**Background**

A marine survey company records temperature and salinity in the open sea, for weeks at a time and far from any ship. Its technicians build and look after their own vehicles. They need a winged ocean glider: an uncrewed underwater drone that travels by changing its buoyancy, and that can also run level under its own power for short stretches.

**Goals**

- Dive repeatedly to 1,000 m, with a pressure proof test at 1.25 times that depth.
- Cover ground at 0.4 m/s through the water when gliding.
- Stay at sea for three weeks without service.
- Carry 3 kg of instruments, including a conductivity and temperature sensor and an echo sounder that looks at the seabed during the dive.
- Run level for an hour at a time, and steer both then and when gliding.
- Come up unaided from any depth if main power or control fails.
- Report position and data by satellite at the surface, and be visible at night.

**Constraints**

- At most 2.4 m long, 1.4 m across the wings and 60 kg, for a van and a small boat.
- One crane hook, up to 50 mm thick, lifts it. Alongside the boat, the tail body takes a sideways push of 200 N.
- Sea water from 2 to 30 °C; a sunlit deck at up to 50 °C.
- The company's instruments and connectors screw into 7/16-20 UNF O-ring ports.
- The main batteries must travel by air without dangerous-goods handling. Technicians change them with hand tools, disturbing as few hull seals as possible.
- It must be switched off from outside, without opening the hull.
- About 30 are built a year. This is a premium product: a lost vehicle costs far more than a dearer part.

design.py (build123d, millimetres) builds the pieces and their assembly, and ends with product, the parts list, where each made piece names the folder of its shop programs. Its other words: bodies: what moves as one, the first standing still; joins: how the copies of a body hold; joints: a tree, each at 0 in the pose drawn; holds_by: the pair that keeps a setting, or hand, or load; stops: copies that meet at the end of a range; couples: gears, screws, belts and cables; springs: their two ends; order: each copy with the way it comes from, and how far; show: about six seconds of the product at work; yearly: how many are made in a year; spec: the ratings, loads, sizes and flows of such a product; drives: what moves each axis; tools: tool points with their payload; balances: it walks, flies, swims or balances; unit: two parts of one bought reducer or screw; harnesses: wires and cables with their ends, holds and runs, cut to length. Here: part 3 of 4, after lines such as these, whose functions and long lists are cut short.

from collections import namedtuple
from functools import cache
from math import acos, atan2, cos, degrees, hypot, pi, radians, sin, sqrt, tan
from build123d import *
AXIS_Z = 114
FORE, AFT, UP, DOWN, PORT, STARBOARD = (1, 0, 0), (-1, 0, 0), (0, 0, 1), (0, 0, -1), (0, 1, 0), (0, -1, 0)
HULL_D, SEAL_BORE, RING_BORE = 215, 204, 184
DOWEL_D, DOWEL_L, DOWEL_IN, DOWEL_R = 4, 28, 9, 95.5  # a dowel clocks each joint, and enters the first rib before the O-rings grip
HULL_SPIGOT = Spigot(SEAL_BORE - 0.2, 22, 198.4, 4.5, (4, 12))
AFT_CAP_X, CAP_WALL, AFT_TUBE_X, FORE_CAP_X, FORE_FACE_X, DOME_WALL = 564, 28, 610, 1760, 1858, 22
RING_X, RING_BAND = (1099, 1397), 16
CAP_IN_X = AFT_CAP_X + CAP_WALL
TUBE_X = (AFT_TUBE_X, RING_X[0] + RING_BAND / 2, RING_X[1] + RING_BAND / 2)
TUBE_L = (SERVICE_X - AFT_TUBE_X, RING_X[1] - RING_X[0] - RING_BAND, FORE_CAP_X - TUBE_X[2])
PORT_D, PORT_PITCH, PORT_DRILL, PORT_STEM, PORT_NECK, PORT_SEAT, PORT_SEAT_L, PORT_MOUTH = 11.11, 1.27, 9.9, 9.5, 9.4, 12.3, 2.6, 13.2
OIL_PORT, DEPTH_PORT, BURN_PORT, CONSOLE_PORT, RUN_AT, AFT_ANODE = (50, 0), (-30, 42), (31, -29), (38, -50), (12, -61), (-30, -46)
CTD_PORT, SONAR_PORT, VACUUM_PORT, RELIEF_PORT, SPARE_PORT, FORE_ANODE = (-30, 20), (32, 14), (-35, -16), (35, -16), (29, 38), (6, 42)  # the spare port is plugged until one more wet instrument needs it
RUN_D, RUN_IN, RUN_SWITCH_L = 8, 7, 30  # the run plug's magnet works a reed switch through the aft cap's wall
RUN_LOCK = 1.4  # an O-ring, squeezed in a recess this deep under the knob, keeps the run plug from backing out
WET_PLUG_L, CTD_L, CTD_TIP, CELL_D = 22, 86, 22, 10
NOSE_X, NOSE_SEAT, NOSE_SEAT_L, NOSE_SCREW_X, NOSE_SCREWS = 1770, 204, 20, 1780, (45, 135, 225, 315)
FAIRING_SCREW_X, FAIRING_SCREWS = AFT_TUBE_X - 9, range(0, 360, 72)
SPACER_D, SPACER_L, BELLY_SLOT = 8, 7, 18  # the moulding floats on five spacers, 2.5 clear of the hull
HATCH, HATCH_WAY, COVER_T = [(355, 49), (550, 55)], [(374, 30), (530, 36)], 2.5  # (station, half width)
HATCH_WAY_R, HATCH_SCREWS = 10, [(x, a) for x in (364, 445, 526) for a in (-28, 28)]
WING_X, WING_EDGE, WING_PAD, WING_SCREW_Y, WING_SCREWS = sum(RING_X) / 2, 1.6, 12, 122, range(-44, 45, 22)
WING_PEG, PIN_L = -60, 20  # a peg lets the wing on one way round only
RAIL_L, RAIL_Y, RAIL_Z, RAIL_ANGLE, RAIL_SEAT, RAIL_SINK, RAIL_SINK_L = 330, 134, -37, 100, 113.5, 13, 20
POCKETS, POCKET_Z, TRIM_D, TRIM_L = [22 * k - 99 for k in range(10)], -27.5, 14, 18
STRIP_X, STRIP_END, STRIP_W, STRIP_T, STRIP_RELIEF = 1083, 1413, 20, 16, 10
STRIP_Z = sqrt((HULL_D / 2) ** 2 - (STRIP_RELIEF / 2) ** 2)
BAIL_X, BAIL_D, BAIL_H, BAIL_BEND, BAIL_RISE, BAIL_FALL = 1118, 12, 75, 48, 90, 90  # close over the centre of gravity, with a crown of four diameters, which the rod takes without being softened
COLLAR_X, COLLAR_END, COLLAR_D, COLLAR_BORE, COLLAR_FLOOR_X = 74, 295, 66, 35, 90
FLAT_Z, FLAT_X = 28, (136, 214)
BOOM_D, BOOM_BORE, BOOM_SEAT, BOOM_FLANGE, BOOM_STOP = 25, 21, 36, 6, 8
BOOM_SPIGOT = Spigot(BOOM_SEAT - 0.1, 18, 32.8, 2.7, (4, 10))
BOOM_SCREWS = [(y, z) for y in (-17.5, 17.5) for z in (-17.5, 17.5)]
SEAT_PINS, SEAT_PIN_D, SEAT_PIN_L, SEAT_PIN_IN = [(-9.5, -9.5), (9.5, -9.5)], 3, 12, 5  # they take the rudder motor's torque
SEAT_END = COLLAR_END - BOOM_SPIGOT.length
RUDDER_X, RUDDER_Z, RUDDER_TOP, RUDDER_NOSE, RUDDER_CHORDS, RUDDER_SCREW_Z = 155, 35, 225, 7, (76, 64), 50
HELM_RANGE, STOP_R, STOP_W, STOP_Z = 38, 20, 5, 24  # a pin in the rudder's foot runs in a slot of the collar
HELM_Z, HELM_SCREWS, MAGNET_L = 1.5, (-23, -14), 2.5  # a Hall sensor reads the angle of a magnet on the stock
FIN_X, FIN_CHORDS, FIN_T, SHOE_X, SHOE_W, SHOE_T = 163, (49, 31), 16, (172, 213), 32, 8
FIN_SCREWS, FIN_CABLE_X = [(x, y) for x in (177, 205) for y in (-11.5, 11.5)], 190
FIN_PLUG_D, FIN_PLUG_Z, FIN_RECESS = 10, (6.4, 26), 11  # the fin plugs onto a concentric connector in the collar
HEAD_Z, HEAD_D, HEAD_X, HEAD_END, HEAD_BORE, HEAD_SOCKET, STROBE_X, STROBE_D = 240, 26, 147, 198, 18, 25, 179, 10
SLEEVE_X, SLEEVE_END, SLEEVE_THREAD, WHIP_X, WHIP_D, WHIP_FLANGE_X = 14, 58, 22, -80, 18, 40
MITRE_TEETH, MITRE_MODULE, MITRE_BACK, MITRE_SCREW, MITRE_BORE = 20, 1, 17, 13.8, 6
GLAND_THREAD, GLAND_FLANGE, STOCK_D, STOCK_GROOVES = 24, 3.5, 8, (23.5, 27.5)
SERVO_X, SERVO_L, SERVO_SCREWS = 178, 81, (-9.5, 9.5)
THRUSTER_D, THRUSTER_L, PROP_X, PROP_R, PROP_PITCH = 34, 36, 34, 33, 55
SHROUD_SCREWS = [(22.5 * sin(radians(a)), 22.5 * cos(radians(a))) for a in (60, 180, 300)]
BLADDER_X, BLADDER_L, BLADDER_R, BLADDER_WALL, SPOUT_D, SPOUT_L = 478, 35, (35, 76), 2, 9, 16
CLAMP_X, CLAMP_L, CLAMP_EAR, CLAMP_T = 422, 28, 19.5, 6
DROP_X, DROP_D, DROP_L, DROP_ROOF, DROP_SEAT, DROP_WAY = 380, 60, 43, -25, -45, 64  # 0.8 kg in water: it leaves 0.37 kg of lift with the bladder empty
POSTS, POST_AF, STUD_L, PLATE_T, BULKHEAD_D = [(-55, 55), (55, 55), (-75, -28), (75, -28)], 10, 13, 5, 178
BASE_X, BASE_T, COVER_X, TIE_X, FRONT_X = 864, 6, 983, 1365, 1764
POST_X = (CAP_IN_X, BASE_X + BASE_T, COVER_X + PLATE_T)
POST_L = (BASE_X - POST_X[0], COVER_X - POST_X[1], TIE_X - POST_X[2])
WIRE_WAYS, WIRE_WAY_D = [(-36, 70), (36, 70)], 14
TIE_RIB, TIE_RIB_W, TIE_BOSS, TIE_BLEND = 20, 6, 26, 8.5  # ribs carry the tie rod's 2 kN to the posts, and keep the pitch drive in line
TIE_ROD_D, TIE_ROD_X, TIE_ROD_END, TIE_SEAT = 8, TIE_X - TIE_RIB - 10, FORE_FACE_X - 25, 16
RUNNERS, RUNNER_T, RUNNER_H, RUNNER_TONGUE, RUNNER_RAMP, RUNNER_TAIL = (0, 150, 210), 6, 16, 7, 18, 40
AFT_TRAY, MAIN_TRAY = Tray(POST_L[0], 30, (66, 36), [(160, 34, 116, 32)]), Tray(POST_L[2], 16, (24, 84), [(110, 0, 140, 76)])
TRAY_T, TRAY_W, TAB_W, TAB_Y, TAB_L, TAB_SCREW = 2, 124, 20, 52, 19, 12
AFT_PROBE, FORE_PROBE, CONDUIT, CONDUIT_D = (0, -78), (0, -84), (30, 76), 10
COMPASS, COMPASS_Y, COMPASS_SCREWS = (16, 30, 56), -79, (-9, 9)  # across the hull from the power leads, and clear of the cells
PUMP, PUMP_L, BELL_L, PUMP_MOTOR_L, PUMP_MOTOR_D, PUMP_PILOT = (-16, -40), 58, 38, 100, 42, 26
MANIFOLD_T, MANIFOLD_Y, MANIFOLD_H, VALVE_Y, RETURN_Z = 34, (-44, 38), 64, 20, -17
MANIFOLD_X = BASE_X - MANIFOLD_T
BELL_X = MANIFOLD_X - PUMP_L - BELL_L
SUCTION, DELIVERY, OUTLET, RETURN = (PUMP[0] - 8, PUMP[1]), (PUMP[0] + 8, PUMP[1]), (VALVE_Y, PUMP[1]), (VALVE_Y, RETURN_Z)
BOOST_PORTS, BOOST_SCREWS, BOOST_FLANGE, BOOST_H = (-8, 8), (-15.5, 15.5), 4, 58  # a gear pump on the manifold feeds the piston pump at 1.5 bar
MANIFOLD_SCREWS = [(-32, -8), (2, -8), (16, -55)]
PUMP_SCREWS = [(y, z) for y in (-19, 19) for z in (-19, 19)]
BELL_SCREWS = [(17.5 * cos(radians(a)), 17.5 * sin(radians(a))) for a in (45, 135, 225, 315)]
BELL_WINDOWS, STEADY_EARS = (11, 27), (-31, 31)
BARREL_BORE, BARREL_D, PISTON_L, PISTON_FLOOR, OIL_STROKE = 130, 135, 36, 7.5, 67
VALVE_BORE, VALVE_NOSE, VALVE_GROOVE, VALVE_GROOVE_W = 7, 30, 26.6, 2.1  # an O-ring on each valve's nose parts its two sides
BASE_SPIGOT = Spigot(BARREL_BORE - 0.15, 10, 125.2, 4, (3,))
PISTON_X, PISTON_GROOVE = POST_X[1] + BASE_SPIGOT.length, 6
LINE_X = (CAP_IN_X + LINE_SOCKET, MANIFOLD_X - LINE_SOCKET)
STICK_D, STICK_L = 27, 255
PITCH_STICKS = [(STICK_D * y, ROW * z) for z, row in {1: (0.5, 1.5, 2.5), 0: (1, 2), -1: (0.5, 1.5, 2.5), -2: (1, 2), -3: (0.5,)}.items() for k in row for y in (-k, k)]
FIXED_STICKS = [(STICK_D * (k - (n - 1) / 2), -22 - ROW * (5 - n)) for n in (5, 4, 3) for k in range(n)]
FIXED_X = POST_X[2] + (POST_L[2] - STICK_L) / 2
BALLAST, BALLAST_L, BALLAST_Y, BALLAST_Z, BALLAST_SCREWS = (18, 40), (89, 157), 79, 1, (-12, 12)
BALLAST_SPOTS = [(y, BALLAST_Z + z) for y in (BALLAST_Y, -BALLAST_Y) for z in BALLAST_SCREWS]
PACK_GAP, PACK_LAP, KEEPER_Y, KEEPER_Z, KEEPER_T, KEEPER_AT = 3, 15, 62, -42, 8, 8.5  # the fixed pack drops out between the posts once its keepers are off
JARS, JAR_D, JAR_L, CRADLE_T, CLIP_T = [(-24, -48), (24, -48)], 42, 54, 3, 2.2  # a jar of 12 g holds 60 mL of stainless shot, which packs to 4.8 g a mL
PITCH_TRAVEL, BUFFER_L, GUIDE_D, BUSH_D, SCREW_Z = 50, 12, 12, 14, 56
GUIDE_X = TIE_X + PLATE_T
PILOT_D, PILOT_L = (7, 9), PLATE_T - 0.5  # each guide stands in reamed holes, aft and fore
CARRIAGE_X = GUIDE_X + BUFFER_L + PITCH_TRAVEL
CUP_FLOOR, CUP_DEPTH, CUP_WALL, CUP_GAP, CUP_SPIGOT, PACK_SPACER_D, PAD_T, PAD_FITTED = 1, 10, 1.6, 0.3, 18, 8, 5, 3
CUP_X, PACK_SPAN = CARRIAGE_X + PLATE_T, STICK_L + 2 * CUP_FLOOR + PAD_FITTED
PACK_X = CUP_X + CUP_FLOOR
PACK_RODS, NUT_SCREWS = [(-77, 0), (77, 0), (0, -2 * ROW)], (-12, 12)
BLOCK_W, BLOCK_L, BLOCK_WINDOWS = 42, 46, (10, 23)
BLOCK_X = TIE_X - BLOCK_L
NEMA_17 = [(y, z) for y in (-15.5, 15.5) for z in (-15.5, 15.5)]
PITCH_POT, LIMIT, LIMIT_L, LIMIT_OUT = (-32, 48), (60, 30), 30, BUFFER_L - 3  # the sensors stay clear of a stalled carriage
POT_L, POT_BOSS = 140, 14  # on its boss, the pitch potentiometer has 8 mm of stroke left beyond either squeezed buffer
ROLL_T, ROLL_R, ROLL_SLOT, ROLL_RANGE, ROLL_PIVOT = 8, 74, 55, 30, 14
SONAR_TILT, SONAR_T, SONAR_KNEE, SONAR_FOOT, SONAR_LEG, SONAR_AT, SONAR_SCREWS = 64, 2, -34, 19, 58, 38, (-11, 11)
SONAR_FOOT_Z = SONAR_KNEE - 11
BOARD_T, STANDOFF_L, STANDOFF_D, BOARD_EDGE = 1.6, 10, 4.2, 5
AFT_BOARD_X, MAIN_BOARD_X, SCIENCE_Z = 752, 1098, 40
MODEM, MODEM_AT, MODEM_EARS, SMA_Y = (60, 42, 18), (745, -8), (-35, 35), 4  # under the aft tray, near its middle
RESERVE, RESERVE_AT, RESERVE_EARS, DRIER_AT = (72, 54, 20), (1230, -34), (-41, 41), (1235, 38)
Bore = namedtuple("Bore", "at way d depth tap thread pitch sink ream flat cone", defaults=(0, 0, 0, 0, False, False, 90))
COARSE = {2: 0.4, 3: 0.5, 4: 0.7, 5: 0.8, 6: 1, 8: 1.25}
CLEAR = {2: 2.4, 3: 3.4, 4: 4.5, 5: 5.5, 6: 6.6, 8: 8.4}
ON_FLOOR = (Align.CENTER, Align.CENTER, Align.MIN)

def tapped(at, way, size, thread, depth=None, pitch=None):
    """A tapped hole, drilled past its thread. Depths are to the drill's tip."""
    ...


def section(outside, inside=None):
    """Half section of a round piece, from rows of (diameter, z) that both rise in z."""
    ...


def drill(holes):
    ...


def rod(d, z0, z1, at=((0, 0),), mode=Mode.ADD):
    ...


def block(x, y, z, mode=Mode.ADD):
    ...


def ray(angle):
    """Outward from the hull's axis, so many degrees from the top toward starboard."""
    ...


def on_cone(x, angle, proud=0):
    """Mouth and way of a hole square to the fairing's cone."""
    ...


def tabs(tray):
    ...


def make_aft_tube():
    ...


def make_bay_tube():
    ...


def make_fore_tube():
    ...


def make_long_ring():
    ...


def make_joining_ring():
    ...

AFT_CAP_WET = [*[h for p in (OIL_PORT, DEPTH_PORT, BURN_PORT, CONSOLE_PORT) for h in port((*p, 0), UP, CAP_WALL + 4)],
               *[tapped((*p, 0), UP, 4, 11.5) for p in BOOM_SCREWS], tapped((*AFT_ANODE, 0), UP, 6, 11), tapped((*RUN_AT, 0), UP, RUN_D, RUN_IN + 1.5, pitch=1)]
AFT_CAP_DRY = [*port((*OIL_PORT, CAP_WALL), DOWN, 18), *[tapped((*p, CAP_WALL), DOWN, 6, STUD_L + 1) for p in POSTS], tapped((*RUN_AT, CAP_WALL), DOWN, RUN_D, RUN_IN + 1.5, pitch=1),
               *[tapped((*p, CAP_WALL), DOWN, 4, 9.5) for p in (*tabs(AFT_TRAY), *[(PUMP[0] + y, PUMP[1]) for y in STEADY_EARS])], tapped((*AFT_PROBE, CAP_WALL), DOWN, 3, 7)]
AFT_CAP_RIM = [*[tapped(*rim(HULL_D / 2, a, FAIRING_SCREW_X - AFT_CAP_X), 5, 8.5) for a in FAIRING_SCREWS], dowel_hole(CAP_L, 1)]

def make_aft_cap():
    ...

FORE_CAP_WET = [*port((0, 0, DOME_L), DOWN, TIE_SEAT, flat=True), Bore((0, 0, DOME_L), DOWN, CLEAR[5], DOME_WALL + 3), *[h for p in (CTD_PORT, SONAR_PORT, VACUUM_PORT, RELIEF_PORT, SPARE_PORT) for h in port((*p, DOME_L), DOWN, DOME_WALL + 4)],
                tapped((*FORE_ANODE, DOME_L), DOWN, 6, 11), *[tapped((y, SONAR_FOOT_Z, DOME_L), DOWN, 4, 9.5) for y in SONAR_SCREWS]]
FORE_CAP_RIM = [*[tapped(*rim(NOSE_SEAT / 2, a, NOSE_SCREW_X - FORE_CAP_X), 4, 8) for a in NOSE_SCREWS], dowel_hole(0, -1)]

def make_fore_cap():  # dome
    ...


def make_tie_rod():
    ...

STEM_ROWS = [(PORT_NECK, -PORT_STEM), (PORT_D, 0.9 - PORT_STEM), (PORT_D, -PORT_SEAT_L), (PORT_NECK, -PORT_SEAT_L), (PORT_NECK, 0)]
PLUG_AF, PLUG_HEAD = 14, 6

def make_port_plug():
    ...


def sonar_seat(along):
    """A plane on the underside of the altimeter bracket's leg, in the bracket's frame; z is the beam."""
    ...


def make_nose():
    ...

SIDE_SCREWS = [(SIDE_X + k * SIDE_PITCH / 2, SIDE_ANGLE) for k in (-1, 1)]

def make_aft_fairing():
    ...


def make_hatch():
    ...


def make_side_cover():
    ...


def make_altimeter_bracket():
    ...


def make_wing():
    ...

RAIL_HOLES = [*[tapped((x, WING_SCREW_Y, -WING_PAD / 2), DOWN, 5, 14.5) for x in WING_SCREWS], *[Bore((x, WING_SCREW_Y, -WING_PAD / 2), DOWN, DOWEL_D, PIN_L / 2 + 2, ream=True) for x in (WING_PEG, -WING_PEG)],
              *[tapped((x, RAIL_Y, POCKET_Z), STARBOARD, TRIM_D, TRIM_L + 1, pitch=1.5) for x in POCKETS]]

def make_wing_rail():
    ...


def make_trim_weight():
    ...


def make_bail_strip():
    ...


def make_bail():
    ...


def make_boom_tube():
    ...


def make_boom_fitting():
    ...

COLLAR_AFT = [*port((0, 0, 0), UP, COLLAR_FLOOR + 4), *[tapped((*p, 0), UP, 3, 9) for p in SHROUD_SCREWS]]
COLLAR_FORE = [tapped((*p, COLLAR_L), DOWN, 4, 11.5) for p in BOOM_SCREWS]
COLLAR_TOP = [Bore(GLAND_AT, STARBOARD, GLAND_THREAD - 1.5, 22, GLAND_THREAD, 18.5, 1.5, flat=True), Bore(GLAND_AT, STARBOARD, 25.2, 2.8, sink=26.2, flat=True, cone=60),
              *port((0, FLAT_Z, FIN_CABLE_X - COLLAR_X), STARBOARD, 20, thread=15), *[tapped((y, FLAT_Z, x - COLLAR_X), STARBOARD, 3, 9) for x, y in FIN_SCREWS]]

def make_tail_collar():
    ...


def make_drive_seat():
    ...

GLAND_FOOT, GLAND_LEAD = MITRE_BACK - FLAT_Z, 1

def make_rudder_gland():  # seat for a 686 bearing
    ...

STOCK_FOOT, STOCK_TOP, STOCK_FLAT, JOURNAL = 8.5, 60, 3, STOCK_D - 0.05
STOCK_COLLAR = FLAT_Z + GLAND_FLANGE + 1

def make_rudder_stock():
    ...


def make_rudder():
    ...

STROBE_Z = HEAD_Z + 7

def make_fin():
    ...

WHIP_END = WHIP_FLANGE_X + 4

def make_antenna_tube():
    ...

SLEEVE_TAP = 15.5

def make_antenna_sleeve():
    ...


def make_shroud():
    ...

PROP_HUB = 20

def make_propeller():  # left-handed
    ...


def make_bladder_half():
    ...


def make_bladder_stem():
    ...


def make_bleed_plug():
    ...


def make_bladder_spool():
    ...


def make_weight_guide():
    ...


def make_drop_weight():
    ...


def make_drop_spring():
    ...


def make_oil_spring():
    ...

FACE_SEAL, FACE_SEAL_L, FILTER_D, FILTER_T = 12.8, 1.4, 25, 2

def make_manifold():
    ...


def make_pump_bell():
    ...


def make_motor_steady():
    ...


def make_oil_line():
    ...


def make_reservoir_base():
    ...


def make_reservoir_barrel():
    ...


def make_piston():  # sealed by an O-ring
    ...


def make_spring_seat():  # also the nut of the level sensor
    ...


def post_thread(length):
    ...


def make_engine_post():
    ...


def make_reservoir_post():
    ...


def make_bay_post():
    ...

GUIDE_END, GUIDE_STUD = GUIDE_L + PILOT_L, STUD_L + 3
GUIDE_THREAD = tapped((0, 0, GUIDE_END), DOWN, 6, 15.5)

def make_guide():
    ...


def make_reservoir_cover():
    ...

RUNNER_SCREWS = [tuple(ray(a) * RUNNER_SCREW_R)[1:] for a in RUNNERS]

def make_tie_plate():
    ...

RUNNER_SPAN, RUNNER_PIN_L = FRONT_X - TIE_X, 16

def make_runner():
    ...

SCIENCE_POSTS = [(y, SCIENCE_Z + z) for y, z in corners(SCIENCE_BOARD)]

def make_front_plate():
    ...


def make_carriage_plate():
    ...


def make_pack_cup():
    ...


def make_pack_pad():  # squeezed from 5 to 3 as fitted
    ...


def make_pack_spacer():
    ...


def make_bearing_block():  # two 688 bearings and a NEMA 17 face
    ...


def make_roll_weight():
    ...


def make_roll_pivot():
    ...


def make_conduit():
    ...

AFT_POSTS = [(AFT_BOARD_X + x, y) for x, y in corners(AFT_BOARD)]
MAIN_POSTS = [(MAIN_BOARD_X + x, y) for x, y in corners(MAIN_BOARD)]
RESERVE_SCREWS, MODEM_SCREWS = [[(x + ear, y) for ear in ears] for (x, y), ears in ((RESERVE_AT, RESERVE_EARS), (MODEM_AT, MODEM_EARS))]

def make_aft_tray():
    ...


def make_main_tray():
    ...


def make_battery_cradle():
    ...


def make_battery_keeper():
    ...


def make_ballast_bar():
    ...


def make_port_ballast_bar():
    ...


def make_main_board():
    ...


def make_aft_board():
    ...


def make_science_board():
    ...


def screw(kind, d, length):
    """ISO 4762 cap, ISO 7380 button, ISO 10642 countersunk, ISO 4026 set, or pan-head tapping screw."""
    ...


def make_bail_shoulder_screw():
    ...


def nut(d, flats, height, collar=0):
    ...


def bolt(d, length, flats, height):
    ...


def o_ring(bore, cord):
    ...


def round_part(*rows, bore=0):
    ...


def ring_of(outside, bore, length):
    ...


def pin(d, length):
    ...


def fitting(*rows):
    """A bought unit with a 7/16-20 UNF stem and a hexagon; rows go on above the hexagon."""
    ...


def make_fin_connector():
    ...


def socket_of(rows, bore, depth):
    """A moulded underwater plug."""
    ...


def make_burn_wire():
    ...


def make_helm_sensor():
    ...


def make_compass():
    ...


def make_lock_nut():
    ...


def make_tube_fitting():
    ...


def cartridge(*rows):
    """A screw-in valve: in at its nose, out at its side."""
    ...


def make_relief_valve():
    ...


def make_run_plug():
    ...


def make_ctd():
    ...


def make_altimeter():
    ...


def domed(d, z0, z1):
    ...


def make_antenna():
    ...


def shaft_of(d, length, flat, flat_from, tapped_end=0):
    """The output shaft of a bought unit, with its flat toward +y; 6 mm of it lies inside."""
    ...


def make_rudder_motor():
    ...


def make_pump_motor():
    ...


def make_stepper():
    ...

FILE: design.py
def make_thruster_motor():
    with BuildPart() as motor:
        revolve(section([*STEM_ROWS, (THRUSTER_D, 0), (THRUSTER_D, THRUSTER_L - 8), (23, THRUSTER_L)]), Axis.Z)
        rod(5.06, THRUSTER_L - 6, THRUSTER_L, mode=Mode.SUBTRACT)
    return motor.part


def make_pump():
    with BuildPart() as pump:
        revolve(section([(28, 0), (28, PUMP_L - 6), (44, PUMP_L - 6), (44, PUMP_L), (PUMP_PILOT - 0.05, PUMP_L), (PUMP_PILOT - 0.05, PUMP_L + 2)]), Axis.Z)
        with BuildSketch():
            RectangleRounded(48, 48, 5)
        extrude(amount=6)
        rod(CLEAR[4], 0, 6, PUMP_SCREWS, Mode.SUBTRACT)
        rod(CLEAR[3], PUMP_L - 6, PUMP_L, BELL_SCREWS, Mode.SUBTRACT)
        rod(6, 0, 6, BELL_SCREWS, Mode.SUBTRACT)
        rod(8.06, PUMP_L - 6, PUMP_L + 2, mode=Mode.SUBTRACT)
        rod(5, 0, 12, [(p[0] - PUMP[0], 0) for p in (SUCTION, DELIVERY)], Mode.SUBTRACT)
        rod(22, 10, 16, mode=Mode.SUBTRACT)  # pumping chamber
    return pump.part


def make_boost_pump():
    with BuildPart() as pump:
        with BuildSketch():
            RectangleRounded(32, 38, 3)
        extrude(amount=BOOST_FLANGE)
        Box(32, 24, 18, align=ON_FLOOR)
        rod(24, 18, BOOST_H)
        rod(CLEAR[3], 0, BOOST_FLANGE, [(0, y) for y in BOOST_SCREWS], Mode.SUBTRACT)
        rod(5, 0, 10, [(x, 0) for x in BOOST_PORTS], Mode.SUBTRACT)
        rod(21.5, 7, 13, mode=Mode.SUBTRACT)  # gear chamber
    return pump.part


def coupling_of(rows, bores, screws, size):
    with BuildPart() as coupling:
        revolve(section(rows, bores), Axis.Z)
        drill([Bore((0, rows[0][0] / 2, z), STARBOARD, size, rows[0][0] / 2, flat=True) for z in screws])
    return coupling.part


def make_mitre_gear():
    """The cone's apex is the origin; the set screw and a tooth point along +y."""
    pitch = MITRE_TEETH * MITRE_MODULE / 2
    back, flank = pitch * sqrt(2), []
    base = back * cos(radians(20))
    for radius in (back - 1.25 * MITRE_MODULE, base, back - 0.4, back, back + 0.5, back + MITRE_MODULE):
        press = acos(min(base / radius, 1))
        half = (pi * MITRE_MODULE / 4 - 0.05) / back + tan(radians(20)) - radians(20) - tan(press) + press
        flank.append((radius / (2 * back - radius), half * sqrt(2)))
    outline = [(r, 2 * pi * k / MITRE_TEETH + side * a) for k in range(MITRE_TEETH) for side in (-1, 1) for r, a in flank[::-side]]
    with BuildPart() as gear:
        for z in (5, 11.5):
            with BuildSketch(Plane.XY.offset(z)):
                Polygon(*[(z * r * cos(a), z * r * sin(a)) for r, a in outline], align=None)
        loft(ruled=True)
        revolve(section([(16.4, 5.4), (23, 8.5), (17.6, 11.2)], [(16.4, 5.4), (12.2, 7.7), (0, 7.7), (0, 11.2)]), Axis.Z, mode=Mode.INTERSECT)
        revolve(section([(16, 11), (16, MITRE_BACK - 0.5), (8, MITRE_BACK - 0.5), (8, MITRE_BACK)]), Axis.Z)
        rod(MITRE_BORE, 0, MITRE_BACK, mode=Mode.SUBTRACT)
        drill([Bore((0, 8, MITRE_SCREW), STARBOARD, 3, 8, flat=True)])
    return gear.part


def make_lead_screw():
    with BuildPart() as spindle:
        revolve(section([(5.2, -28), (6, -27.6), (6, -17.5), (8, -17.5), (8, 0), (10, 0), (10, 144), (8, 145)]), Axis.Z)
        block((-5, 5), (2.5, 5), (-28, -19), Mode.SUBTRACT)
    return spindle.part


def make_lead_nut():
    with BuildPart() as part:
        revolve(section([(31, -4), (31, 0), (16, 0), (16, 19.5), (15, 20)], [(10.06, -4), (10.06, 20)]), Axis.Z)
        rod(CLEAR[3], -4, 0, [(y, 0) for y in NUT_SCREWS], Mode.SUBTRACT)
    return part.part


def pack_of(sticks, outlet):
    """Sleeved sticks of cells, with the block that holds the fuse and the socket or lead."""
    with BuildPart() as pack:
        with BuildSketch():
            with Locations(*sticks):
                Circle(STICK_D / 2 + 0.1)
        extrude(amount=STICK_L)
        block(*outlet)
    return pack.part


def box_of(size, ears):
    """A boxed unit on a flange with two screw holes along x."""
    with BuildPart() as unit:
        with BuildSketch():
            RectangleRounded(size[0], size[1], 3)
        extrude(amount=size[2])
        block((ears[0] - 4, ears[1] + 4), (-6, 6), (0, 2))
        rod(CLEAR[3], 0, 2, [(x, 0) for x in ears], Mode.SUBTRACT)
    return unit.part


def make_modem():
    with BuildPart() as modem:
        add(box_of(MODEM, MODEM_EARS))
        with Locations(Plane((-MODEM[0] / 2, MODEM_AT[1] - SMA_Y, MODEM[2] / 2), z_dir=AFT)):
            rod(6.3, 0, 4)  # SMA socket
    return modem.part


def make_leak_probe():
    with BuildPart() as probe:
        Box(22, 7, 3, align=ON_FLOOR)
        rod(3, 3, 4, [(-7, 0), (7, 0)])
        rod(CLEAR[3], 0, 3, mode=Mode.SUBTRACT)
    return probe.part


def make_desiccant():
    with BuildPart() as pack:
        Box(60, 36, 14, align=ON_FLOOR)
        fillet(pack.edges().group_by(Axis.Z)[-1], 5)
    return pack.part


def grommet(plate):
    return round_part((WIRE_WAY_D - 1, -3), (WIRE_WAY_D + 1.4, 0), (WIRE_WAY_D, 0), (WIRE_WAY_D, plate), (WIRE_WAY_D + 4, plate), (WIRE_WAY_D + 4, plate + 2), bore=WIRE_WAY_D - 4)


def make_jar_strap():
    """As it lies round two jars and their clips."""
    with BuildPart() as strap:
        with BuildSketch():
            with Locations((0, JARS[0][1] + CLIP_T / 2)):
                for out, mode in ((1, Mode.ADD), (0, Mode.SUBTRACT)):
                    RectangleRounded(JAR_D + 2 * (JARS[1][0] + CLIP_T + out), JAR_D + CLIP_T + 2 * out, JAR_D / 2 + out, mode=mode)
        extrude(amount=12)
    return strap.part


def make_ear_clamp():
    with BuildPart() as clamp:
        rod(SPOUT_D + 5, 0, 7)
        block((-2.5, 2.5), (6, 9.5), (0, 7))
        rod(SPOUT_D + 3.6, 0, 7, mode=Mode.SUBTRACT)
    return clamp.part


# ---------------------------------------------------------------- places
def P(x, y=0, z=0):
    return [x, y, z + AXIS_Z]


def fwd(x, y=0, z=0):
    """A piece's z points forward and its y up."""
    return Plane(tuple(P(x, y, z)), x_dir=PORT, z_dir=FORE).location


def aft(x, y=0, z=0):
    """A piece's z points aft and its y up."""
    return Plane(tuple(P(x, y, z)), x_dir=STARBOARD, z_dir=AFT).location


def up(x=0, y=0, z=0):
    return Pos(*P(x, y, z))


def into(at, way):
    """A screw that goes in at this point, along this way."""
    return Plane(tuple(P(*at)), z_dir=-Vector(way)).location


def radial(x, radius, angle):
    return into(tuple(Vector(x, 0, 0) + ray(angle) * radius), -ray(angle))


def seals(size, shoulder, way):
    return [shoulder + way * (g + size.width / 2) for g in size.grooves]


SHOULDERS = [place for x, length in zip(TUBE_X, TUBE_L) for place in (fwd(x), aft(x + length))]
HULL_SEALS = [seal for x, length in zip(TUBE_X, TUBE_L) for seal in seals(HULL_SPIGOT, x, 1) + seals(HULL_SPIGOT, x + length, -1)]
VALVES, VALVE_X = ("Check valve-1", "Dive valve-1"), MANIFOLD_X + MANIFOLD_T / 2
PORTS = {"Bladder stem-1": aft(AFT_CAP_X, *OIL_PORT), "Port plug-1": fwd(FORE_FACE_X, *VACUUM_PORT), "Depth sensor-1": aft(AFT_CAP_X, *DEPTH_PORT),
         "Penetrator-1": aft(AFT_CAP_X, *BURN_PORT), "Penetrator-2": fwd(FORE_FACE_X, *SONAR_PORT), "Fin connector-1": up(FIN_CABLE_X, 0, FLAT_Z), "Port plug-2": fwd(FORE_FACE_X),
         "CTD-1": fwd(FORE_FACE_X, *CTD_PORT), "Thruster motor-1": aft(COLLAR_X), "Tube fitting-1": fwd(CAP_IN_X, *OIL_PORT), "Tube fitting-2": aft(MANIFOLD_X, *OUTLET),
         "Check valve-1": into((VALVE_X, MANIFOLD_Y[1], PUMP[1]), STARBOARD), "Dive valve-1": up(VALVE_X, VALVE_Y),
         "Penetrator-3": aft(AFT_CAP_X, *CONSOLE_PORT), "Relief valve-1": fwd(FORE_FACE_X, *RELIEF_PORT), "Port plug-3": fwd(FORE_FACE_X, *SPARE_PORT)}

SONAR = fwd(FORE_FACE_X) * sonar_seat(SONAR_AT).location
PINION, WHEEL = fwd(RUDDER_X) * Rot(0, 0, 180 / MITRE_TEETH), up(RUDDER_X) * Rot(0, 0, 180)
BLADDER = [fwd(BLADDER_X), aft(BLADDER_X) * Rot(0, 0, 90)]
CRADLES = [aft(FIXED_X - PACK_GAP), fwd(FIXED_X + STICK_L + PACK_GAP)]
KEEPER_BOSSES = [place * Pos(y, KEEPER_Z, KEEPER_AT) * Rot(90, 0, 0) for place in CRADLES for y in (-KEEPER_Y, KEEPER_Y)]
BUSH_ROWS = ((BUSH_D - 0.6, -PLATE_T), (BUSH_D, 0.5 - PLATE_T), (BUSH_D, 0), (20, 0), (20, 1))
CUPS = ((fwd, CUP_X), (aft, CUP_X + PACK_SPAN))
CARRIAGE_END, FRONT_FACE = CUP_X + PACK_SPAN + PLATE_T, FRONT_X + PLATE_T
STANDOFFS = [*[up(*p, AFT_TRAY.z) for p in AFT_POSTS], *[up(*p, MAIN_TRAY.z) for p in MAIN_POSTS], *[fwd(FRONT_X, *p) for p in SCIENCE_POSTS]]
CLINCH_ROWS = ((STANDOFF_D, -0.9), (STANDOFF_D, 0), (6.3, 0), (6.3, 1.5))
UNIT_SEATS = [*[into((*p, AFT_TRAY.z), UP) for p in MODEM_SCREWS], *[up(*p, MAIN_TRAY.z + TRAY_T) for p in RESERVE_SCREWS]]
POT_ROWS, POT_ROD = ((13, -POT_L), (13, 0), (8, 0), (8, 11)), ((4, -POT_L - 18), (4, 0), (3, 0), (3, 4))

if __name__ == "__main__":
    runner, wing, rail, trim_weight, boom_fitting, port_plug = make_runner(), make_wing(), make_wing_rail(), make_trim_weight(), make_boom_fitting(), make_port_plug()
    engine_post, reservoir_post, bay_post, guide, carriage_plate = make_engine_post(), make_reservoir_post(), make_bay_post(), make_guide(), make_carriage_plate()
    bladder_half, cradle, mitre_gear, tube_fitting, leak_probe, ear_clamp = make_bladder_half(), make_battery_cradle(), make_mitre_gear(), make_tube_fitting(), make_leak_probe(), make_ear_clamp()
    keeper, jar_strap, wet_plug = make_battery_keeper(), make_jar_strap(), socket_of([(14, 0), (14, 14), (7, WET_PLUG_L)], 10, 8)
    pack_cup, pack_spacer, battery_pad = make_pack_cup(), make_pack_spacer(), Box(80, 40, 1.5 * PACK_GAP, align=ON_FLOOR)
    assembly = Compound(children=[
        fwd(AFT_CAP_X) * make_aft_cap(),  # Aft cap-1
        fwd(TUBE_X[0]) * make_aft_tube(),  # Aft tube-1
        fwd(TUBE_X[1]) * make_bay_tube(),  # Bay tube-1
        fwd(TUBE_X[2]) * make_fore_tube(),  # Fore tube-1
        fwd(RING_X[0]) * make_long_ring(),  # Long ring-1
        fwd(RING_X[1]) * make_joining_ring(),  # Joining ring-1
        fwd(FORE_CAP_X) * make_fore_cap(),  # Fore cap-1
        *[fwd(x) * o_ring(198, 3.5) for x in HULL_SEALS],  # Hull O-ring
        *[place * Pos(0, DOWEL_R, HULL_SPIGOT.length - DOWEL_IN) * pin(DOWEL_D, DOWEL_L) for place in SHOULDERS],  # Hull dowel
        fwd(TIE_ROD_X) * make_tie_rod(),  # Tie rod-1
        *[place * nut(8, 13, 6.8) for place in (fwd(GUIDE_X), aft(TIE_X - TIE_RIB))],  # Tie nut
        fwd(FORE_FACE_X - TIE_SEAT) * screw("cap", 5, 30),  # Tie screw-1
        *[PORTS[f"Port plug-{k}"] * port_plug for k in (1, 2, 3)],  # Port plug
        *[place * Pos(0, 0, -PORT_SEAT_L / 2) * o_ring(9.25, 1.78) for place in PORTS.values()],  # Port O-ring
        *[PORTS[f"Penetrator-{k}"] * fitting((10, PLUG_HEAD), (10, PLUG_HEAD + 8)) for k in (1, 2, 3)],  # Penetrator
        *[PORTS[f"Penetrator-{k}"] * Pos(0, 0, PLUG_HEAD) * wet_plug for k in (1, 2)],  # Wet plug
        PORTS["Penetrator-3"] * Pos(0, 0, PLUG_HEAD) * socket_of([(14, 0), (14, 16), (11, 18)], 10, 8),  # Dummy plug-1
        PORTS["Relief valve-1"] * make_relief_valve(),  # Relief valve-1
        PORTS["Fin connector-1"] * make_fin_connector(),  # Fin connector-1
        PORTS["Fin connector-1"] * socket_of([(FIN_PLUG_D, z) for z in FIN_PLUG_Z], 6, 12),  # Fin plug-1
        fwd(CAP_IN_X - RUN_IN, *RUN_AT) * ring_of(RUN_D, 0, RUN_SWITCH_L),  # Run switch-1
        fwd(CAP_IN_X, *RUN_AT) * nut(8, 13, 4),  # Switch nut-1
        aft(AFT_CAP_X, *RUN_AT) * make_run_plug(),  # Run plug-1
        aft(AFT_CAP_X - RUN_LOCK / 2, *RUN_AT) * o_ring(RUN_D, 2),  # Run plug O-ring-1
        PORTS["Depth sensor-1"] * fitting((12, 8), (19, 8), (19, 30), (15, 32)),  # Depth sensor-1
        *[place * round_part((6, -9), (6, 0), (19, 0), (19, 23), (15, 25)) for place in (aft(AFT_CAP_X, *AFT_ANODE), fwd(FORE_FACE_X, *FORE_ANODE))],  # Anode
        PORTS["CTD-1"] * make_ctd(),  # CTD-1
        fwd(FORE_FACE_X) * make_altimeter_bracket(),  # Altimeter bracket-1
        SONAR * make_altimeter(),  # Altimeter-1
        *[fwd(FORE_FACE_X + SONAR_T, y, SONAR_FOOT_Z) * screw("cap", 4, 10) for y in SONAR_SCREWS],  # Bracket screw
        *[SONAR * Pos(y, 0, -SONAR_T) * Rot(180, 0, 0) * screw("cap", 4, 10) for y in SONAR_SCREWS],  # Altimeter screw
        fwd(NOSE_X) * make_nose(),  # Nose-1
        *[radial(NOSE_SCREW_X, HULL_D / 2, a) * screw("sunk", 4, 12) for a in NOSE_SCREWS],  # Nose screw
        up() * make_aft_fairing(),  # Aft fairing-1
        *[radial(FAIRING_SCREW_X, HULL_D / 2, a) * ring_of(SPACER_D, 5.3, SPACER_L) for a in FAIRING_SCREWS],  # Fairing spacer
        *[radial(FAIRING_SCREW_X, HULL_D / 2 + SPACER_L, a) * screw("button", 5, 14) for a in FAIRING_SCREWS],  # Fairing screw
        up() * make_hatch(),  # Hatch-1
        up() * make_side_cover(),  # Side cover-1
        *[into(*on_cone(*p)) * round_part((4, -4), (4, 0), bore=3) for p in HATCH_SCREWS + SIDE_SCREWS],  # Cover insert
        *[into(*on_cone(*p, COVER_T)) * screw("button", 3, 6) for p in HATCH_SCREWS + SIDE_SCREWS],  # Cover screw
        *[up(WING_X) * Rot(a, 0, 0) * wing for a in (0, 180)],  # Wing
        *[up(WING_X) * Rot(0, 0, a) * rail for a in (0, 180)],  # Wing rail
        *[up(WING_X + WING_PEG, side * WING_SCREW_Y, -(WING_PAD + PIN_L) / 2) * pin(DOWEL_D, PIN_L) for side in (1, -1)],  # Wing peg
        *[up(WING_X + x, side * WING_SCREW_Y, WING_PAD / 2) * screw("button", 5, 25) for side in (1, -1) for x in WING_SCREWS],  # Wing screw
        *[radial(x, RAIL_SEAT, a) * ring_of(12, 6.4, 1.6) for a in (-RAIL_ANGLE, RAIL_ANGLE) for x in RING_X],  # Rail washer
        *[radial(x, RAIL_SEAT + 1.6, a) * screw("cap", 6, 16) for a in (-RAIL_ANGLE, RAIL_ANGLE) for x in RING_X],  # Rail screw
        *[into((WING_X + x, side * (RAIL_Y - TRIM_L - 1), POCKET_Z), (0, -side, 0)) * trim_weight for side in (1, -1) for x in POCKETS[::2]],  # Trim weight
        up(STRIP_X, 0, STRIP_Z) * make_bail_strip(),  # Bail strip-1
        up(BAIL_X, 0, STRIP_Z + STRIP_T) * Rot(90, 0, 0) * make_bail(),  # Bail-1
        up(RING_X[0], 0, STRIP_Z + STRIP_T) * screw("sunk", 6, 25),  # Bail screw-1
        up(RING_X[1], 0, HULL_D / 2) * make_bail_shoulder_screw(),  # Bail shoulder screw-1
        fwd(COLLAR_END + BOOM_STOP) * make_boom_tube(),  # Boom tube-1
        *[place * boom_fitting for place in (aft(AFT_CAP_X), fwd(COLLAR_END))],  # Boom fitting
        *[fwd(x) * o_ring(32, 2) for x in seals(BOOM_SPIGOT, AFT_CAP_X, 1) + seals(BOOM_SPIGOT, COLLAR_END, -1)],  # Boom O-ring
        *[place(x, *p) * screw("cap", 4, 16) for place, x in ((aft, AFT_CAP_X - BOOM_FLANGE), (fwd, COLLAR_END + BOOM_FLANGE)) for p in BOOM_SCREWS],  # Boom screw
        fwd(COLLAR_X) * make_tail_collar(),  # Tail collar-1
        fwd(0) * make_drive_seat(),  # Drive seat-1
        *[aft(SEAT_END + SEAT_PIN_IN, *p) * pin(SEAT_PIN_D, SEAT_PIN_L) for p in SEAT_PINS],  # Seat pin
        up(RUDDER_X, 0, HELM_Z) * make_helm_sensor(),  # Helm sensor-1
        *[up(RUDDER_X + x, 0, HELM_Z + BOARD_T) * screw("tapping", 2.2, 6.5) for x in HELM_SCREWS],  # Helm sensor screw
        up(RUDDER_X, 0, STOCK_FOOT - MAGNET_L) * ring_of(MITRE_BORE, 0, MAGNET_L),  # Helm magnet-1
        aft(SERVO_X) * make_rudder_motor(),  # Rudder motor-1
        PINION * Pos(0, 0, SERVO_X - RUDDER_X) * Rot(0, 180, 0) * shaft_of(MITRE_BORE, 15, 2.5, 5),  # Rudder motor shaft-1
        *[aft(SERVO_X - 3, y) * screw("cap", 2, 8) for y in SERVO_SCREWS],  # Rudder motor screw
        *[place * mitre_gear for place in (PINION, WHEEL)],  # Mitre gear
        *[place * Pos(0, 7.5, MITRE_SCREW) * Rot(-90, 0, 0) * screw("set", 3, 5) for place in (PINION, WHEEL)],  # Gear set screw
        up(RUDDER_X, 0, FLAT_Z) * make_rudder_gland(),  # Rudder gland-1
        up(RUDDER_X, 0, FLAT_Z - 1.4) * o_ring(21.5, 2),  # Gland O-ring-1
        up(RUDDER_X, 0, MITRE_BACK) * ring_of(13, 8.26, 5),  # Rudder bearing outer-1
        up(RUDDER_X, 0, MITRE_BACK) * ring_of(8.2, 6, 5),  # Rudder bearing inner-1
        up(RUDDER_X, 0, STOCK_COLLAR - 1) * ring_of(15, 8.2, 1),  # Thrust washer-1
        up(RUDDER_X) * make_rudder_stock(),  # Rudder stock-1
        *[up(RUDDER_X, 0, z + 1) * o_ring(5.5, 1.5) for z in STOCK_GROOVES],  # Stock O-ring
        up(RUDDER_X) * make_rudder(),  # Rudder-1
        up(RUDDER_X - STOP_R, 0, STOP_Z + 1) * pin(DOWEL_D, DOWEL_L),  # Stop pin-1
        into((RUDDER_X, 1.5 - RUDDER_NOSE, RUDDER_SCREW_Z), PORT) * screw("button", 3, 8),  # Rudder screw-1
        up() * make_fin(),  # Fin-1
        *[up(*p, FLAT_Z + SHOE_T) * screw("button", 3, 16) for p in FIN_SCREWS],  # Fin screw
        up(RUDDER_X, 0, RUDDER_TOP - 9.5) * pin(DOWEL_D, PIN_L),  # Pivot pin-1
        fwd(0, 0, HEAD_Z) * make_antenna_tube(),  # Antenna tube-1
        fwd(0, 0, HEAD_Z) * make_antenna_sleeve(),  # Antenna sleeve-1
        aft(WHIP_END, 0, HEAD_Z) * make_antenna(),  # Antenna-1
        up(STROBE_X, 0, STROBE_Z) * domed(STROBE_D, 0, 22),  # Strobe-1
        fwd(0) * make_shroud(),  # Shroud-1
        *[aft(COLLAR_X - 4, *p) * screw("cap", 3, 12) for p in SHROUD_SCREWS],  # Shroud screw
        PORTS["Thruster motor-1"] * make_thruster_motor(),  # Thruster motor-1
        aft(COLLAR_X - THRUSTER_L) * shaft_of(5, PROP_HUB, 2, 3, 3),  # Thruster shaft-1
        aft(PROP_X) * make_propeller(),  # Propeller-1
        aft(PROP_X - PROP_HUB) * screw("button", 3, 10),  # Propeller screw-1
        *[place * bladder_half for place in BLADDER],  # Bladder half
        PORTS["Bladder stem-1"] * make_bladder_stem(),  # Bladder stem-1
        BLADDER[1] * Pos(*OIL_PORT, BLADDER_L + SPOUT_L) * make_bleed_plug(),  # Bleed plug-1
        *[place * Pos(*OIL_PORT, BLADDER_L + 6) * ear_clamp for place in BLADDER],  # Ear clamp
        fwd(0) * make_bladder_spool(),  # Bladder spool-1
        fwd(0) * make_weight_guide(),  # Weight guide-1
        *[up(CLAMP_X, y, CLAMP_T) * screw("tapping", 4.2, 16) for y in (-CLAMP_EAR, CLAMP_EAR)],  # Clamp screw
        up(DROP_X, 0, DROP_SEAT) * make_burn_wire(),  # Burn wire-1
        up(DROP_X, 0, DROP_SEAT) * make_drop_spring(),  # Drop spring-1
        up(DROP_X, 0, DROP_SEAT) * make_drop_weight(),  # Drop weight-1
        *[fwd(POST_X[0], *p) * engine_post for p in POSTS],  # Engine post
        *[fwd(POST_X[1], *p) * reservoir_post for p in POSTS],  # Reservoir post
        *[fwd(POST_X[2], *p) * bay_post for p in POSTS],  # Bay post
        fwd(BASE_X) * make_reservoir_base(),  # Reservoir base-1
        fwd(POST_X[1], COMPASS_Y) * make_compass(),  # Compass-1
        *[aft(BASE_X, COMPASS_Y, z) * screw("cap", 3, 12) for z in COMPASS_SCREWS],  # Compass screw
        aft(TIE_X, -BALLAST_Y, BALLAST_Z) * make_ballast_bar(),  # Ballast bar-1
        aft(TIE_X, BALLAST_Y, BALLAST_Z) * make_port_ballast_bar(),  # Port ballast bar-1
        *[fwd(GUIDE_X, *p) * screw("cap", 6, 16) for p in BALLAST_SPOTS],  # Ballast screw
        fwd(POST_X[1]) * make_reservoir_barrel(),  # Reservoir barrel-1
        fwd(COVER_X) * make_reservoir_cover(),  # Reservoir cover-1
        fwd(PISTON_X) * make_piston(),  # Piston-1
        *[fwd(x) * o_ring(124.5, 3) for x in (*seals(BASE_SPIGOT, POST_X[1], 1), PISTON_X + PISTON_GROOVE + 2)],  # Reservoir O-ring
        fwd(PISTON_X + PISTON_FLOOR) * make_oil_spring(),  # Oil spring-1
        aft(COVER_X) * make_spring_seat(),  # Spring seat-1
        *[place * round_part(*POT_ROWS, bore=4.1) for place in (aft(POST_X[2]), fwd(TIE_X - TIE_RIB, *PITCH_POT))],  # Potentiometer
        *[place * round_part(*POT_ROD) for place in (aft(PISTON_X + PISTON_FLOOR), fwd(CARRIAGE_X, *PITCH_POT))],  # Potentiometer rod
        fwd(PISTON_X - FILTER_T - 1, *SUCTION) * ring_of(FILTER_D, 0, FILTER_T),  # Oil filter-1
        fwd(MANIFOLD_X) * make_manifold(),  # Manifold-1
        *[aft(MANIFOLD_X, *p) * screw("cap", 5, 45) for p in MANIFOLD_SCREWS],  # Manifold screw
        *[fwd(x, *p) * o_ring(9.25, 1.78) for x, pair in ((BASE_X - FACE_SEAL_L / 2, (SUCTION, RETURN)), (MANIFOLD_X + FACE_SEAL_L / 2, (SUCTION, DELIVERY))) for p in pair],  # Face O-ring
        up(VALVE_X, SUCTION[0]) * make_boost_pump(),  # Boost pump-1
        *[up(VALVE_X + x, SUCTION[0], -FACE_SEAL_L / 2) * o_ring(9.25, 1.78) for x in BOOST_PORTS],  # Boost O-ring
        *[up(VALVE_X, SUCTION[0] + y, BOOST_FLANGE) * screw("cap", 3, 10) for y in BOOST_SCREWS],  # Boost screw
        PORTS["Check valve-1"] * cartridge(),  # Check valve-1
        PORTS["Dive valve-1"] * cartridge((12, 9), (28, 9), (28, 42), (10, 42), (10, 46)),  # Dive valve-1
        *[PORTS[valve] * Pos(0, 0, -VALVE_GROOVE - VALVE_GROOVE_W / 2) * o_ring(4.5, 1.5) for valve in VALVES],  # Valve O-ring
        *[PORTS[f"Tube fitting-{k}"] * tube_fitting for k in (1, 2)],  # Tube fitting
        up(LINE_X[0], *OIL_PORT) * Rot(degrees(atan2(OUTLET[1] - OIL_PORT[1], OUTLET[0] - OIL_PORT[0])), 0, 0) * make_oil_line(),  # Oil line-1
        aft(MANIFOLD_X, *PUMP) * make_pump(),  # Pump-1
        aft(BELL_X + BELL_L, *PUMP) * shaft_of(8, 17, 3.5, 5),  # Pump shaft-1
        *[aft(MANIFOLD_X - 6, PUMP[0] + y, PUMP[1] + z) * screw("cap", 4, 16) for y, z in PUMP_SCREWS],  # Pump screw
        fwd(BELL_X, *PUMP) * make_pump_bell(),  # Pump bell-1
        *[fwd(BELL_X + BELL_L + 6, PUMP[0] + y, PUMP[1] + z) * screw("cap", 3, 50) for y, z in BELL_SCREWS],  # Bell screw
        fwd(BELL_X, *PUMP) * make_pump_motor(),  # Pump motor-1
        fwd(BELL_X, *PUMP) * shaft_of(8, 17, 3.5, 5),  # Pump motor shaft-1
        fwd(BELL_X, *PUMP) * coupling_of([(22, 5), (22, 33)], [(8, 5), (8, 33)], BELL_WINDOWS, 4),  # Pump coupling-1
        *[up(BELL_X + x, PUMP[0], PUMP[1] + 9.5) * screw("set", 4, 6) for x in BELL_WINDOWS],  # Pump set screw
        fwd(CAP_IN_X, *PUMP) * make_motor_steady(),  # Motor steady-1
        *[fwd(CAP_IN_X + 4, PUMP[0] + y, PUMP[1]) * screw("cap", 4, 12) for y in STEADY_EARS],  # Steady screw
        *[place * leak_probe for place in (fwd(CAP_IN_X, *AFT_PROBE), fwd(FRONT_FACE, *FORE_PROBE))],  # Leak probe
        *[place * screw("button", 3, 8) for place in (fwd(CAP_IN_X + 3, *AFT_PROBE), fwd(FRONT_FACE + 3, *FORE_PROBE))],  # Probe screw
        up(POST_X[0], 0, AFT_TRAY.z) * make_aft_tray(),  # Aft tray-1
        up(POST_X[2], 0, MAIN_TRAY.z) * make_main_tray(),  # Main tray-1
        *[place(x, *p) * screw("cap", 4, 10) for place, x in ((fwd, CAP_IN_X + TRAY_T), (aft, BASE_X - TRAY_T)) for p in tabs(AFT_TRAY)],  # Aft tray screw
        *[place(x, *p) * bolt(4, 8, 7, 2.8) for place, x in ((fwd, POST_X[2] + TRAY_T), (aft, TIE_X - TRAY_T)) for p in tabs(MAIN_TRAY)],  # Main tray screw
        *[place * ring_of(STANDOFF_D, 3, STANDOFF_L) for place in STANDOFFS],  # Standoff
        *[place * Pos(0, 0, STANDOFF_L + BOARD_T) * screw("button", 3, 6) for place in STANDOFFS],  # Board screw
        up(AFT_BOARD_X, 0, AFT_TRAY.z + STANDOFF_L) * make_aft_board(),  # Aft board-1
        up(MAIN_BOARD_X, 0, MAIN_TRAY.z + STANDOFF_L) * make_main_board(),  # Main board-1
        fwd(FRONT_X + STANDOFF_L, 0, SCIENCE_Z) * make_science_board(),  # Science board-1
        up(*RESERVE_AT, MAIN_TRAY.z + TRAY_T) * box_of(RESERVE, RESERVE_EARS),  # Reserve battery-1
        up(*MODEM_AT, AFT_TRAY.z) * Rot(180, 0, 0) * make_modem(),  # Modem-1
        *[place * Pos(0, 0, 2) * screw("button", 3, 6) for place in UNIT_SEATS],  # Unit screw
        *[place * Pos(0, 0, -TRAY_T) * Rot(180, 0, 0) * round_part(*CLINCH_ROWS, bore=3) for place in UNIT_SEATS],  # Tray nut
        up(*DRIER_AT, MAIN_TRAY.z + TRAY_T) * make_desiccant(),  # Desiccant-1
        fwd(FIXED_X) * pack_of(FIXED_STICKS, ((36, 52), (-16, 4), (132, 148))),  # Fixed battery-1
        *[place * cradle for place in CRADLES],  # Battery cradle
        *[place * Pos(0, KEEPER_Z) * Rot(180, 0, 0) * battery_pad for place in CRADLES],  # Battery pad
        *[place * keeper for place in CRADLES],  # Battery keeper
        *[place * round_part((5, -8), (5, 0), bore=4) for place in KEEPER_BOSSES],  # Keeper insert
        *[place * Pos(0, 0, KEEPER_T) * screw("cap", 4, 16) for place in KEEPER_BOSSES],  # Keeper screw
        *[place * Pos(*p, CRADLE_T) * round_part((JAR_D - 4, 0), (JAR_D, 2), (JAR_D, 44), (JAR_D - 6, 47), (JAR_D - 2, 47), (JAR_D - 2, JAR_L)) for place in CRADLES for p in JARS],  # Ballast jar
        *[place * Pos(0, 0, 24) * jar_strap for place in CRADLES],  # Jar strap
        *[fwd(BASE_X, *p) * grommet(BASE_T) for p in WIRE_WAYS],  # Base grommet
        *[fwd(COVER_X, *p) * grommet(PLATE_T) for p in WIRE_WAYS],  # Cover grommet
        fwd(TIE_X) * make_tie_plate(),  # Tie plate-1
        fwd(FRONT_X) * make_front_plate(),  # Front plate-1
        *[up(TIE_X) * Rot(a + 90, 0, 0) * Pos(0, 0, -RUNNER_T / 2) * runner for a in RUNNERS],  # Runner
        *[fwd(TIE_X, *p) * pin(3, RUNNER_PIN_L) for p in RUNNER_SCREWS],  # Runner pin
        *[fwd(FRONT_FACE, *p) * screw("cap", 3, 12) for p in RUNNER_SCREWS],  # Runner screw
        *[fwd(x, *p) * screw("cap", 6, 16) for x, pair in ((GUIDE_X, POSTS[2:]), (FRONT_FACE + 1.6, POSTS[:2])) for p in pair],  # Plate screw
        *[fwd(FRONT_FACE, *p) * ring_of(12, 6.4, 1.6) for p in POSTS[:2]],  # Plate washer
        *[fwd(GUIDE_X, *p) * guide for p in POSTS[:2]],  # Guide
        *[fwd(x, *p) * ring_of(20, GUIDE_D - 0.2, BUFFER_L) for x in (GUIDE_X, FRONT_X - BUFFER_L) for p in POSTS[:2]],  # Buffer
        fwd(TIE_X - 2, *CONDUIT) * make_conduit(),  # Conduit-1
        fwd(BLOCK_X, 0, SCREW_Z) * make_bearing_block(),  # Bearing block-1
        fwd(BLOCK_X, 0, SCREW_Z) * make_stepper(),  # Pitch motor-1
        fwd(BLOCK_X, 0, SCREW_Z) * shaft_of(5, 16, 2, 4),  # Pitch motor shaft-1
        *[fwd(GUIDE_X, y, SCREW_Z + z) * screw("cap", 3, 55) for y, z in NEMA_17],  # Block screw
        fwd(BLOCK_X, 0, SCREW_Z) * coupling_of([(18, 4), (18, 28)], [(5, 4), (5, 17), (6, 17), (6, 28)], BLOCK_WINDOWS, 3),  # Pitch coupling-1
        *[up(BLOCK_X + x, 0, SCREW_Z + flat + 5) * screw("set", 3, 5) for x, flat in zip(BLOCK_WINDOWS, (2, 2.5))],  # Pitch set screw
        *[fwd(TIE_X - x, 0, SCREW_Z) * ring_of(16, 10.66, 5) for x in (10, 5)],  # Screw bearing outer
        *[fwd(TIE_X - x, 0, SCREW_Z) * ring_of(10.6, 8, 5) for x in (10, 5)],  # Screw bearing inner
        fwd(TIE_X, 0, SCREW_Z) * make_lead_screw(),  # Lead screw-1
        aft(TIE_X - 10, 0, SCREW_Z) * make_lock_nut(),  # Lock nut-1
        fwd(CARRIAGE_X, 0, SCREW_Z) * make_lead_nut(),  # Lead nut-1
        *[aft(CARRIAGE_X - 4, y, SCREW_Z) * screw("cap", 3, 10) for y in NUT_SCREWS],  # Lead nut screw
        *[fwd(x) * carriage_plate for x in (CARRIAGE_X, CUP_X + PACK_SPAN)],  # Carriage plate
        *[place(x, *POSTS[0]) * round_part(*BUSH_ROWS, bore=GUIDE_D + 0.08) for place, x in CUPS],  # Guide bush
        *[place(x, *POSTS[1]) * round_part(*BUSH_ROWS, bore=GUIDE_D + 0.3) for place, x in CUPS],  # Floating bush
        fwd(PACK_X) * pack_of(PITCH_STICKS, ((18, 36), (26, 48), (12, 32))),  # Pitch battery-1
        *[place(x) * pack_cup for place, x in CUPS],  # Pack cup

        aft(CUP_X + PACK_SPAN - CUP_FLOOR) * make_pack_pad(),  # Pack pad-1
        *[fwd(CUP_X, *p) * pack_spacer for p in PACK_RODS],  # Pack spacer
        *[fwd(CARRIAGE_END + 7.5, *p) * round_part((5, -285), (5, 0)) for p in PACK_RODS],  # Pack rod
        *[place(x, *p) * nut(5, 8, 4.7, 1.5) for place, x in ((aft, CARRIAGE_X), (fwd, CARRIAGE_END)) for p in PACK_RODS],  # Pack nut
        *[place * round_part((8, -LIMIT_L), (8, 0)) for place in (fwd(GUIDE_X + LIMIT_OUT, *LIMIT), aft(FRONT_X - LIMIT_OUT, *LIMIT))],  # Limit sensor
        *[place * nut(8, 13, 4) for place in (fwd(GUIDE_X, *LIMIT), aft(FRONT_X, *LIMIT))],  # Sensor nut
        fwd(FRONT_FACE) * make_roll_weight(),  # Roll weight-1
        fwd(FRONT_FACE) * make_roll_pivot(),  # Roll pivot-1
        fwd(FRONT_FACE + ROLL_T, 0, -ROLL_SLOT) * screw("cap", 5, 14),  # Roll clamp screw-1
    ])


# ---------------------------------------------------------------- list of pieces
def n(name, *numbers):
    """Copies of a piece: the first so many, or from one number to another."""
    first, last = numbers if len(numbers) == 2 else (1, *numbers)
    return [f"{name}-{k}" for k in range(first, last + 1)]


def thread(male, d, z0, z1, at=(0, 0), pitch=None):
    return {"male": male, "d": d, "pitch": pitch or COARSE[d], "from": [*at, z0], "to": [*at, z1]}


def taps(holes):
    return [{"male": False, "d": h.tap, "pitch": h.pitch, "from": list(h.at), "to": list(Vector(h.at) + Vector(h.way) * h.thread)} for h in holes if h.tap]


def cross_taps(size, outside, bore, heights):
    return taps([tapped((0, outside / 2, z), STARBOARD, size, (outside - bore) / 2) for z in heights])


def unit(name, finish, grams, *threads, **more):
    return {"bought": name, "finish": finish, "grams": grams, **({"threads": list(threads)} if threads else {}), **more}


ALLOY, STRONG, SHEET, STAINLESS, ACETAL, TITANIUM = "aluminium 6061-T6", "aluminium 7075-T6", "aluminium 5052-H32", "stainless steel 316", "acetal (POM)", "titanium grade 2"
ORANGE, DARK, WHITE, BLACK = "#ff9a1a", "#45323f paint", "#eeeef4", "black plastic"
PORT_THREAD, STUD = thread(True, PORT_D, -PORT_SEAT_L, -PORT_STEM, pitch=PORT_PITCH), thread(True, 6, -2, -STUD_L)
MADE = {  # material, finish, threads that meet other made pieces
    "Aft cap": (STRONG, DARK, taps(AFT_CAP_WET + AFT_CAP_DRY + AFT_CAP_RIM)),
    "Fore cap": (ALLOY, DARK, taps(FORE_CAP_WET + FORE_CAP_RIM)),
    "Aft tube": (ALLOY, DARK), "Bay tube": (ALLOY, "#6e4a48 paint"), "Fore tube": (ALLOY, DARK), "Joining ring": (ALLOY, DARK),
    "Tie rod": (STAINLESS, "stainless steel"), "Port plug": (ACETAL, BLACK, [PORT_THREAD]),
    "Nose": ("PA12", f"{ORANGE} paint"), "Aft fairing": ("HDPE", f"{ORANGE} plastic"), "Hatch": ("PA12", "#3a2238 paint"), "Side cover": ("PA12", "#3a2238 paint"),
    "Altimeter bracket": (SHEET, "aluminium"), "Wing": ("ABS", f"{ORANGE} paint"), "Wing rail": (ACETAL, "#45323f plastic", taps(RAIL_HOLES)),
    "Trim weight": (STAINLESS, "stainless steel", [thread(True, TRIM_D, 0, TRIM_L, pitch=1.5)]),
    "Bail strip": (ALLOY, f"{WHITE} paint"), "Bail": (ALLOY, f"{WHITE} paint"),
    "Boom tube": (TITANIUM, "titanium"), "Boom fitting": (TITANIUM, "titanium"),
    "Tail collar": (ALLOY, "#dedce4 paint", taps(COLLAR_AFT + COLLAR_FORE + COLLAR_TOP)), "Drive seat": ("PA12", "grey plastic"),
    "Rudder gland": ("phosphor bronze", "tin", [thread(True, GLAND_THREAD, -2.8, GLAND_FOOT, pitch=1.5)]), "Rudder stock": (STAINLESS, "stainless steel"),
    "Rudder": ("PA12", "#f24e08 paint"), "Fin": ("PA12", f"{WHITE} paint"),
    "Antenna tube": (ACETAL, f"{WHITE} plastic", [thread(True, SLEEVE_THREAD, WHIP_END, SLEEVE_END - 2, pitch=1)]),
    "Antenna sleeve": (ACETAL, "#dc2030 plastic", [thread(False, SLEEVE_THREAD, SLEEVE_END, SLEEVE_END - SLEEVE_TAP, pitch=1)]),
    "Shroud": ("PA12", "#2c2040 paint"), "Propeller": ("PA12", "#2c2040 plastic"),
    "Bladder half": ("rubber NBR", "black rubber"), "Bladder stem": (STAINLESS, "stainless steel", [PORT_THREAD]), "Bleed plug": (STAINLESS, "stainless steel"),
    "Bladder spool": ("PA12", "grey plastic"), "Weight guide": ("PA12", "grey plastic"), "Drop weight": (STAINLESS, "stainless steel"), "Drop spring": ("stainless steel 304", "stainless steel"),
    **{name: (ALLOY, "aluminium", [STUD, *taps([post_thread(length)])]) for name, length in zip(("Engine post", "Reservoir post", "Bay post"), POST_L)},
    "Guide": (STAINLESS, "stainless steel", [thread(True, 6, -PILOT_L - 2, -GUIDE_STUD), *taps([GUIDE_THREAD])]),
    **{name: (ALLOY, "aluminium") for name in ("Reservoir base", "Reservoir barrel", "Reservoir cover", "Manifold", "Pump bell", "Roll pivot", "Front plate", "Carriage plate", "Bearing block", "Conduit", "Spring seat")},
    "Piston": (ACETAL, "white plastic"), "Oil spring": ("spring steel", "steel"), "Oil line": ("copper", "copper"),
    "Motor steady": ("PA12", "grey plastic"), "Battery cradle": ("PA12", "grey plastic"), "Aft tray": (SHEET, "aluminium"), "Main tray": (SHEET, "aluminium"),
    "Ballast bar": (STAINLESS, "stainless steel"), "Roll weight": (STAINLESS, "stainless steel"), "Tie plate": (STRONG, "aluminium"),
    **{name: ("FR4", "green plastic") for name in ("Main board", "Aft board", "Science board")},
    "Port ballast bar": (STAINLESS, "stainless steel"), "Battery keeper": ("PA12", "grey plastic"),
    "Long ring": (ALLOY, DARK), "Runner": (ACETAL, "white plastic"), "Pack cup": ("PA12", "grey plastic"), "Pack pad": ("foam", "black rubber"), "Pack spacer": (ALLOY, "aluminium"),
}
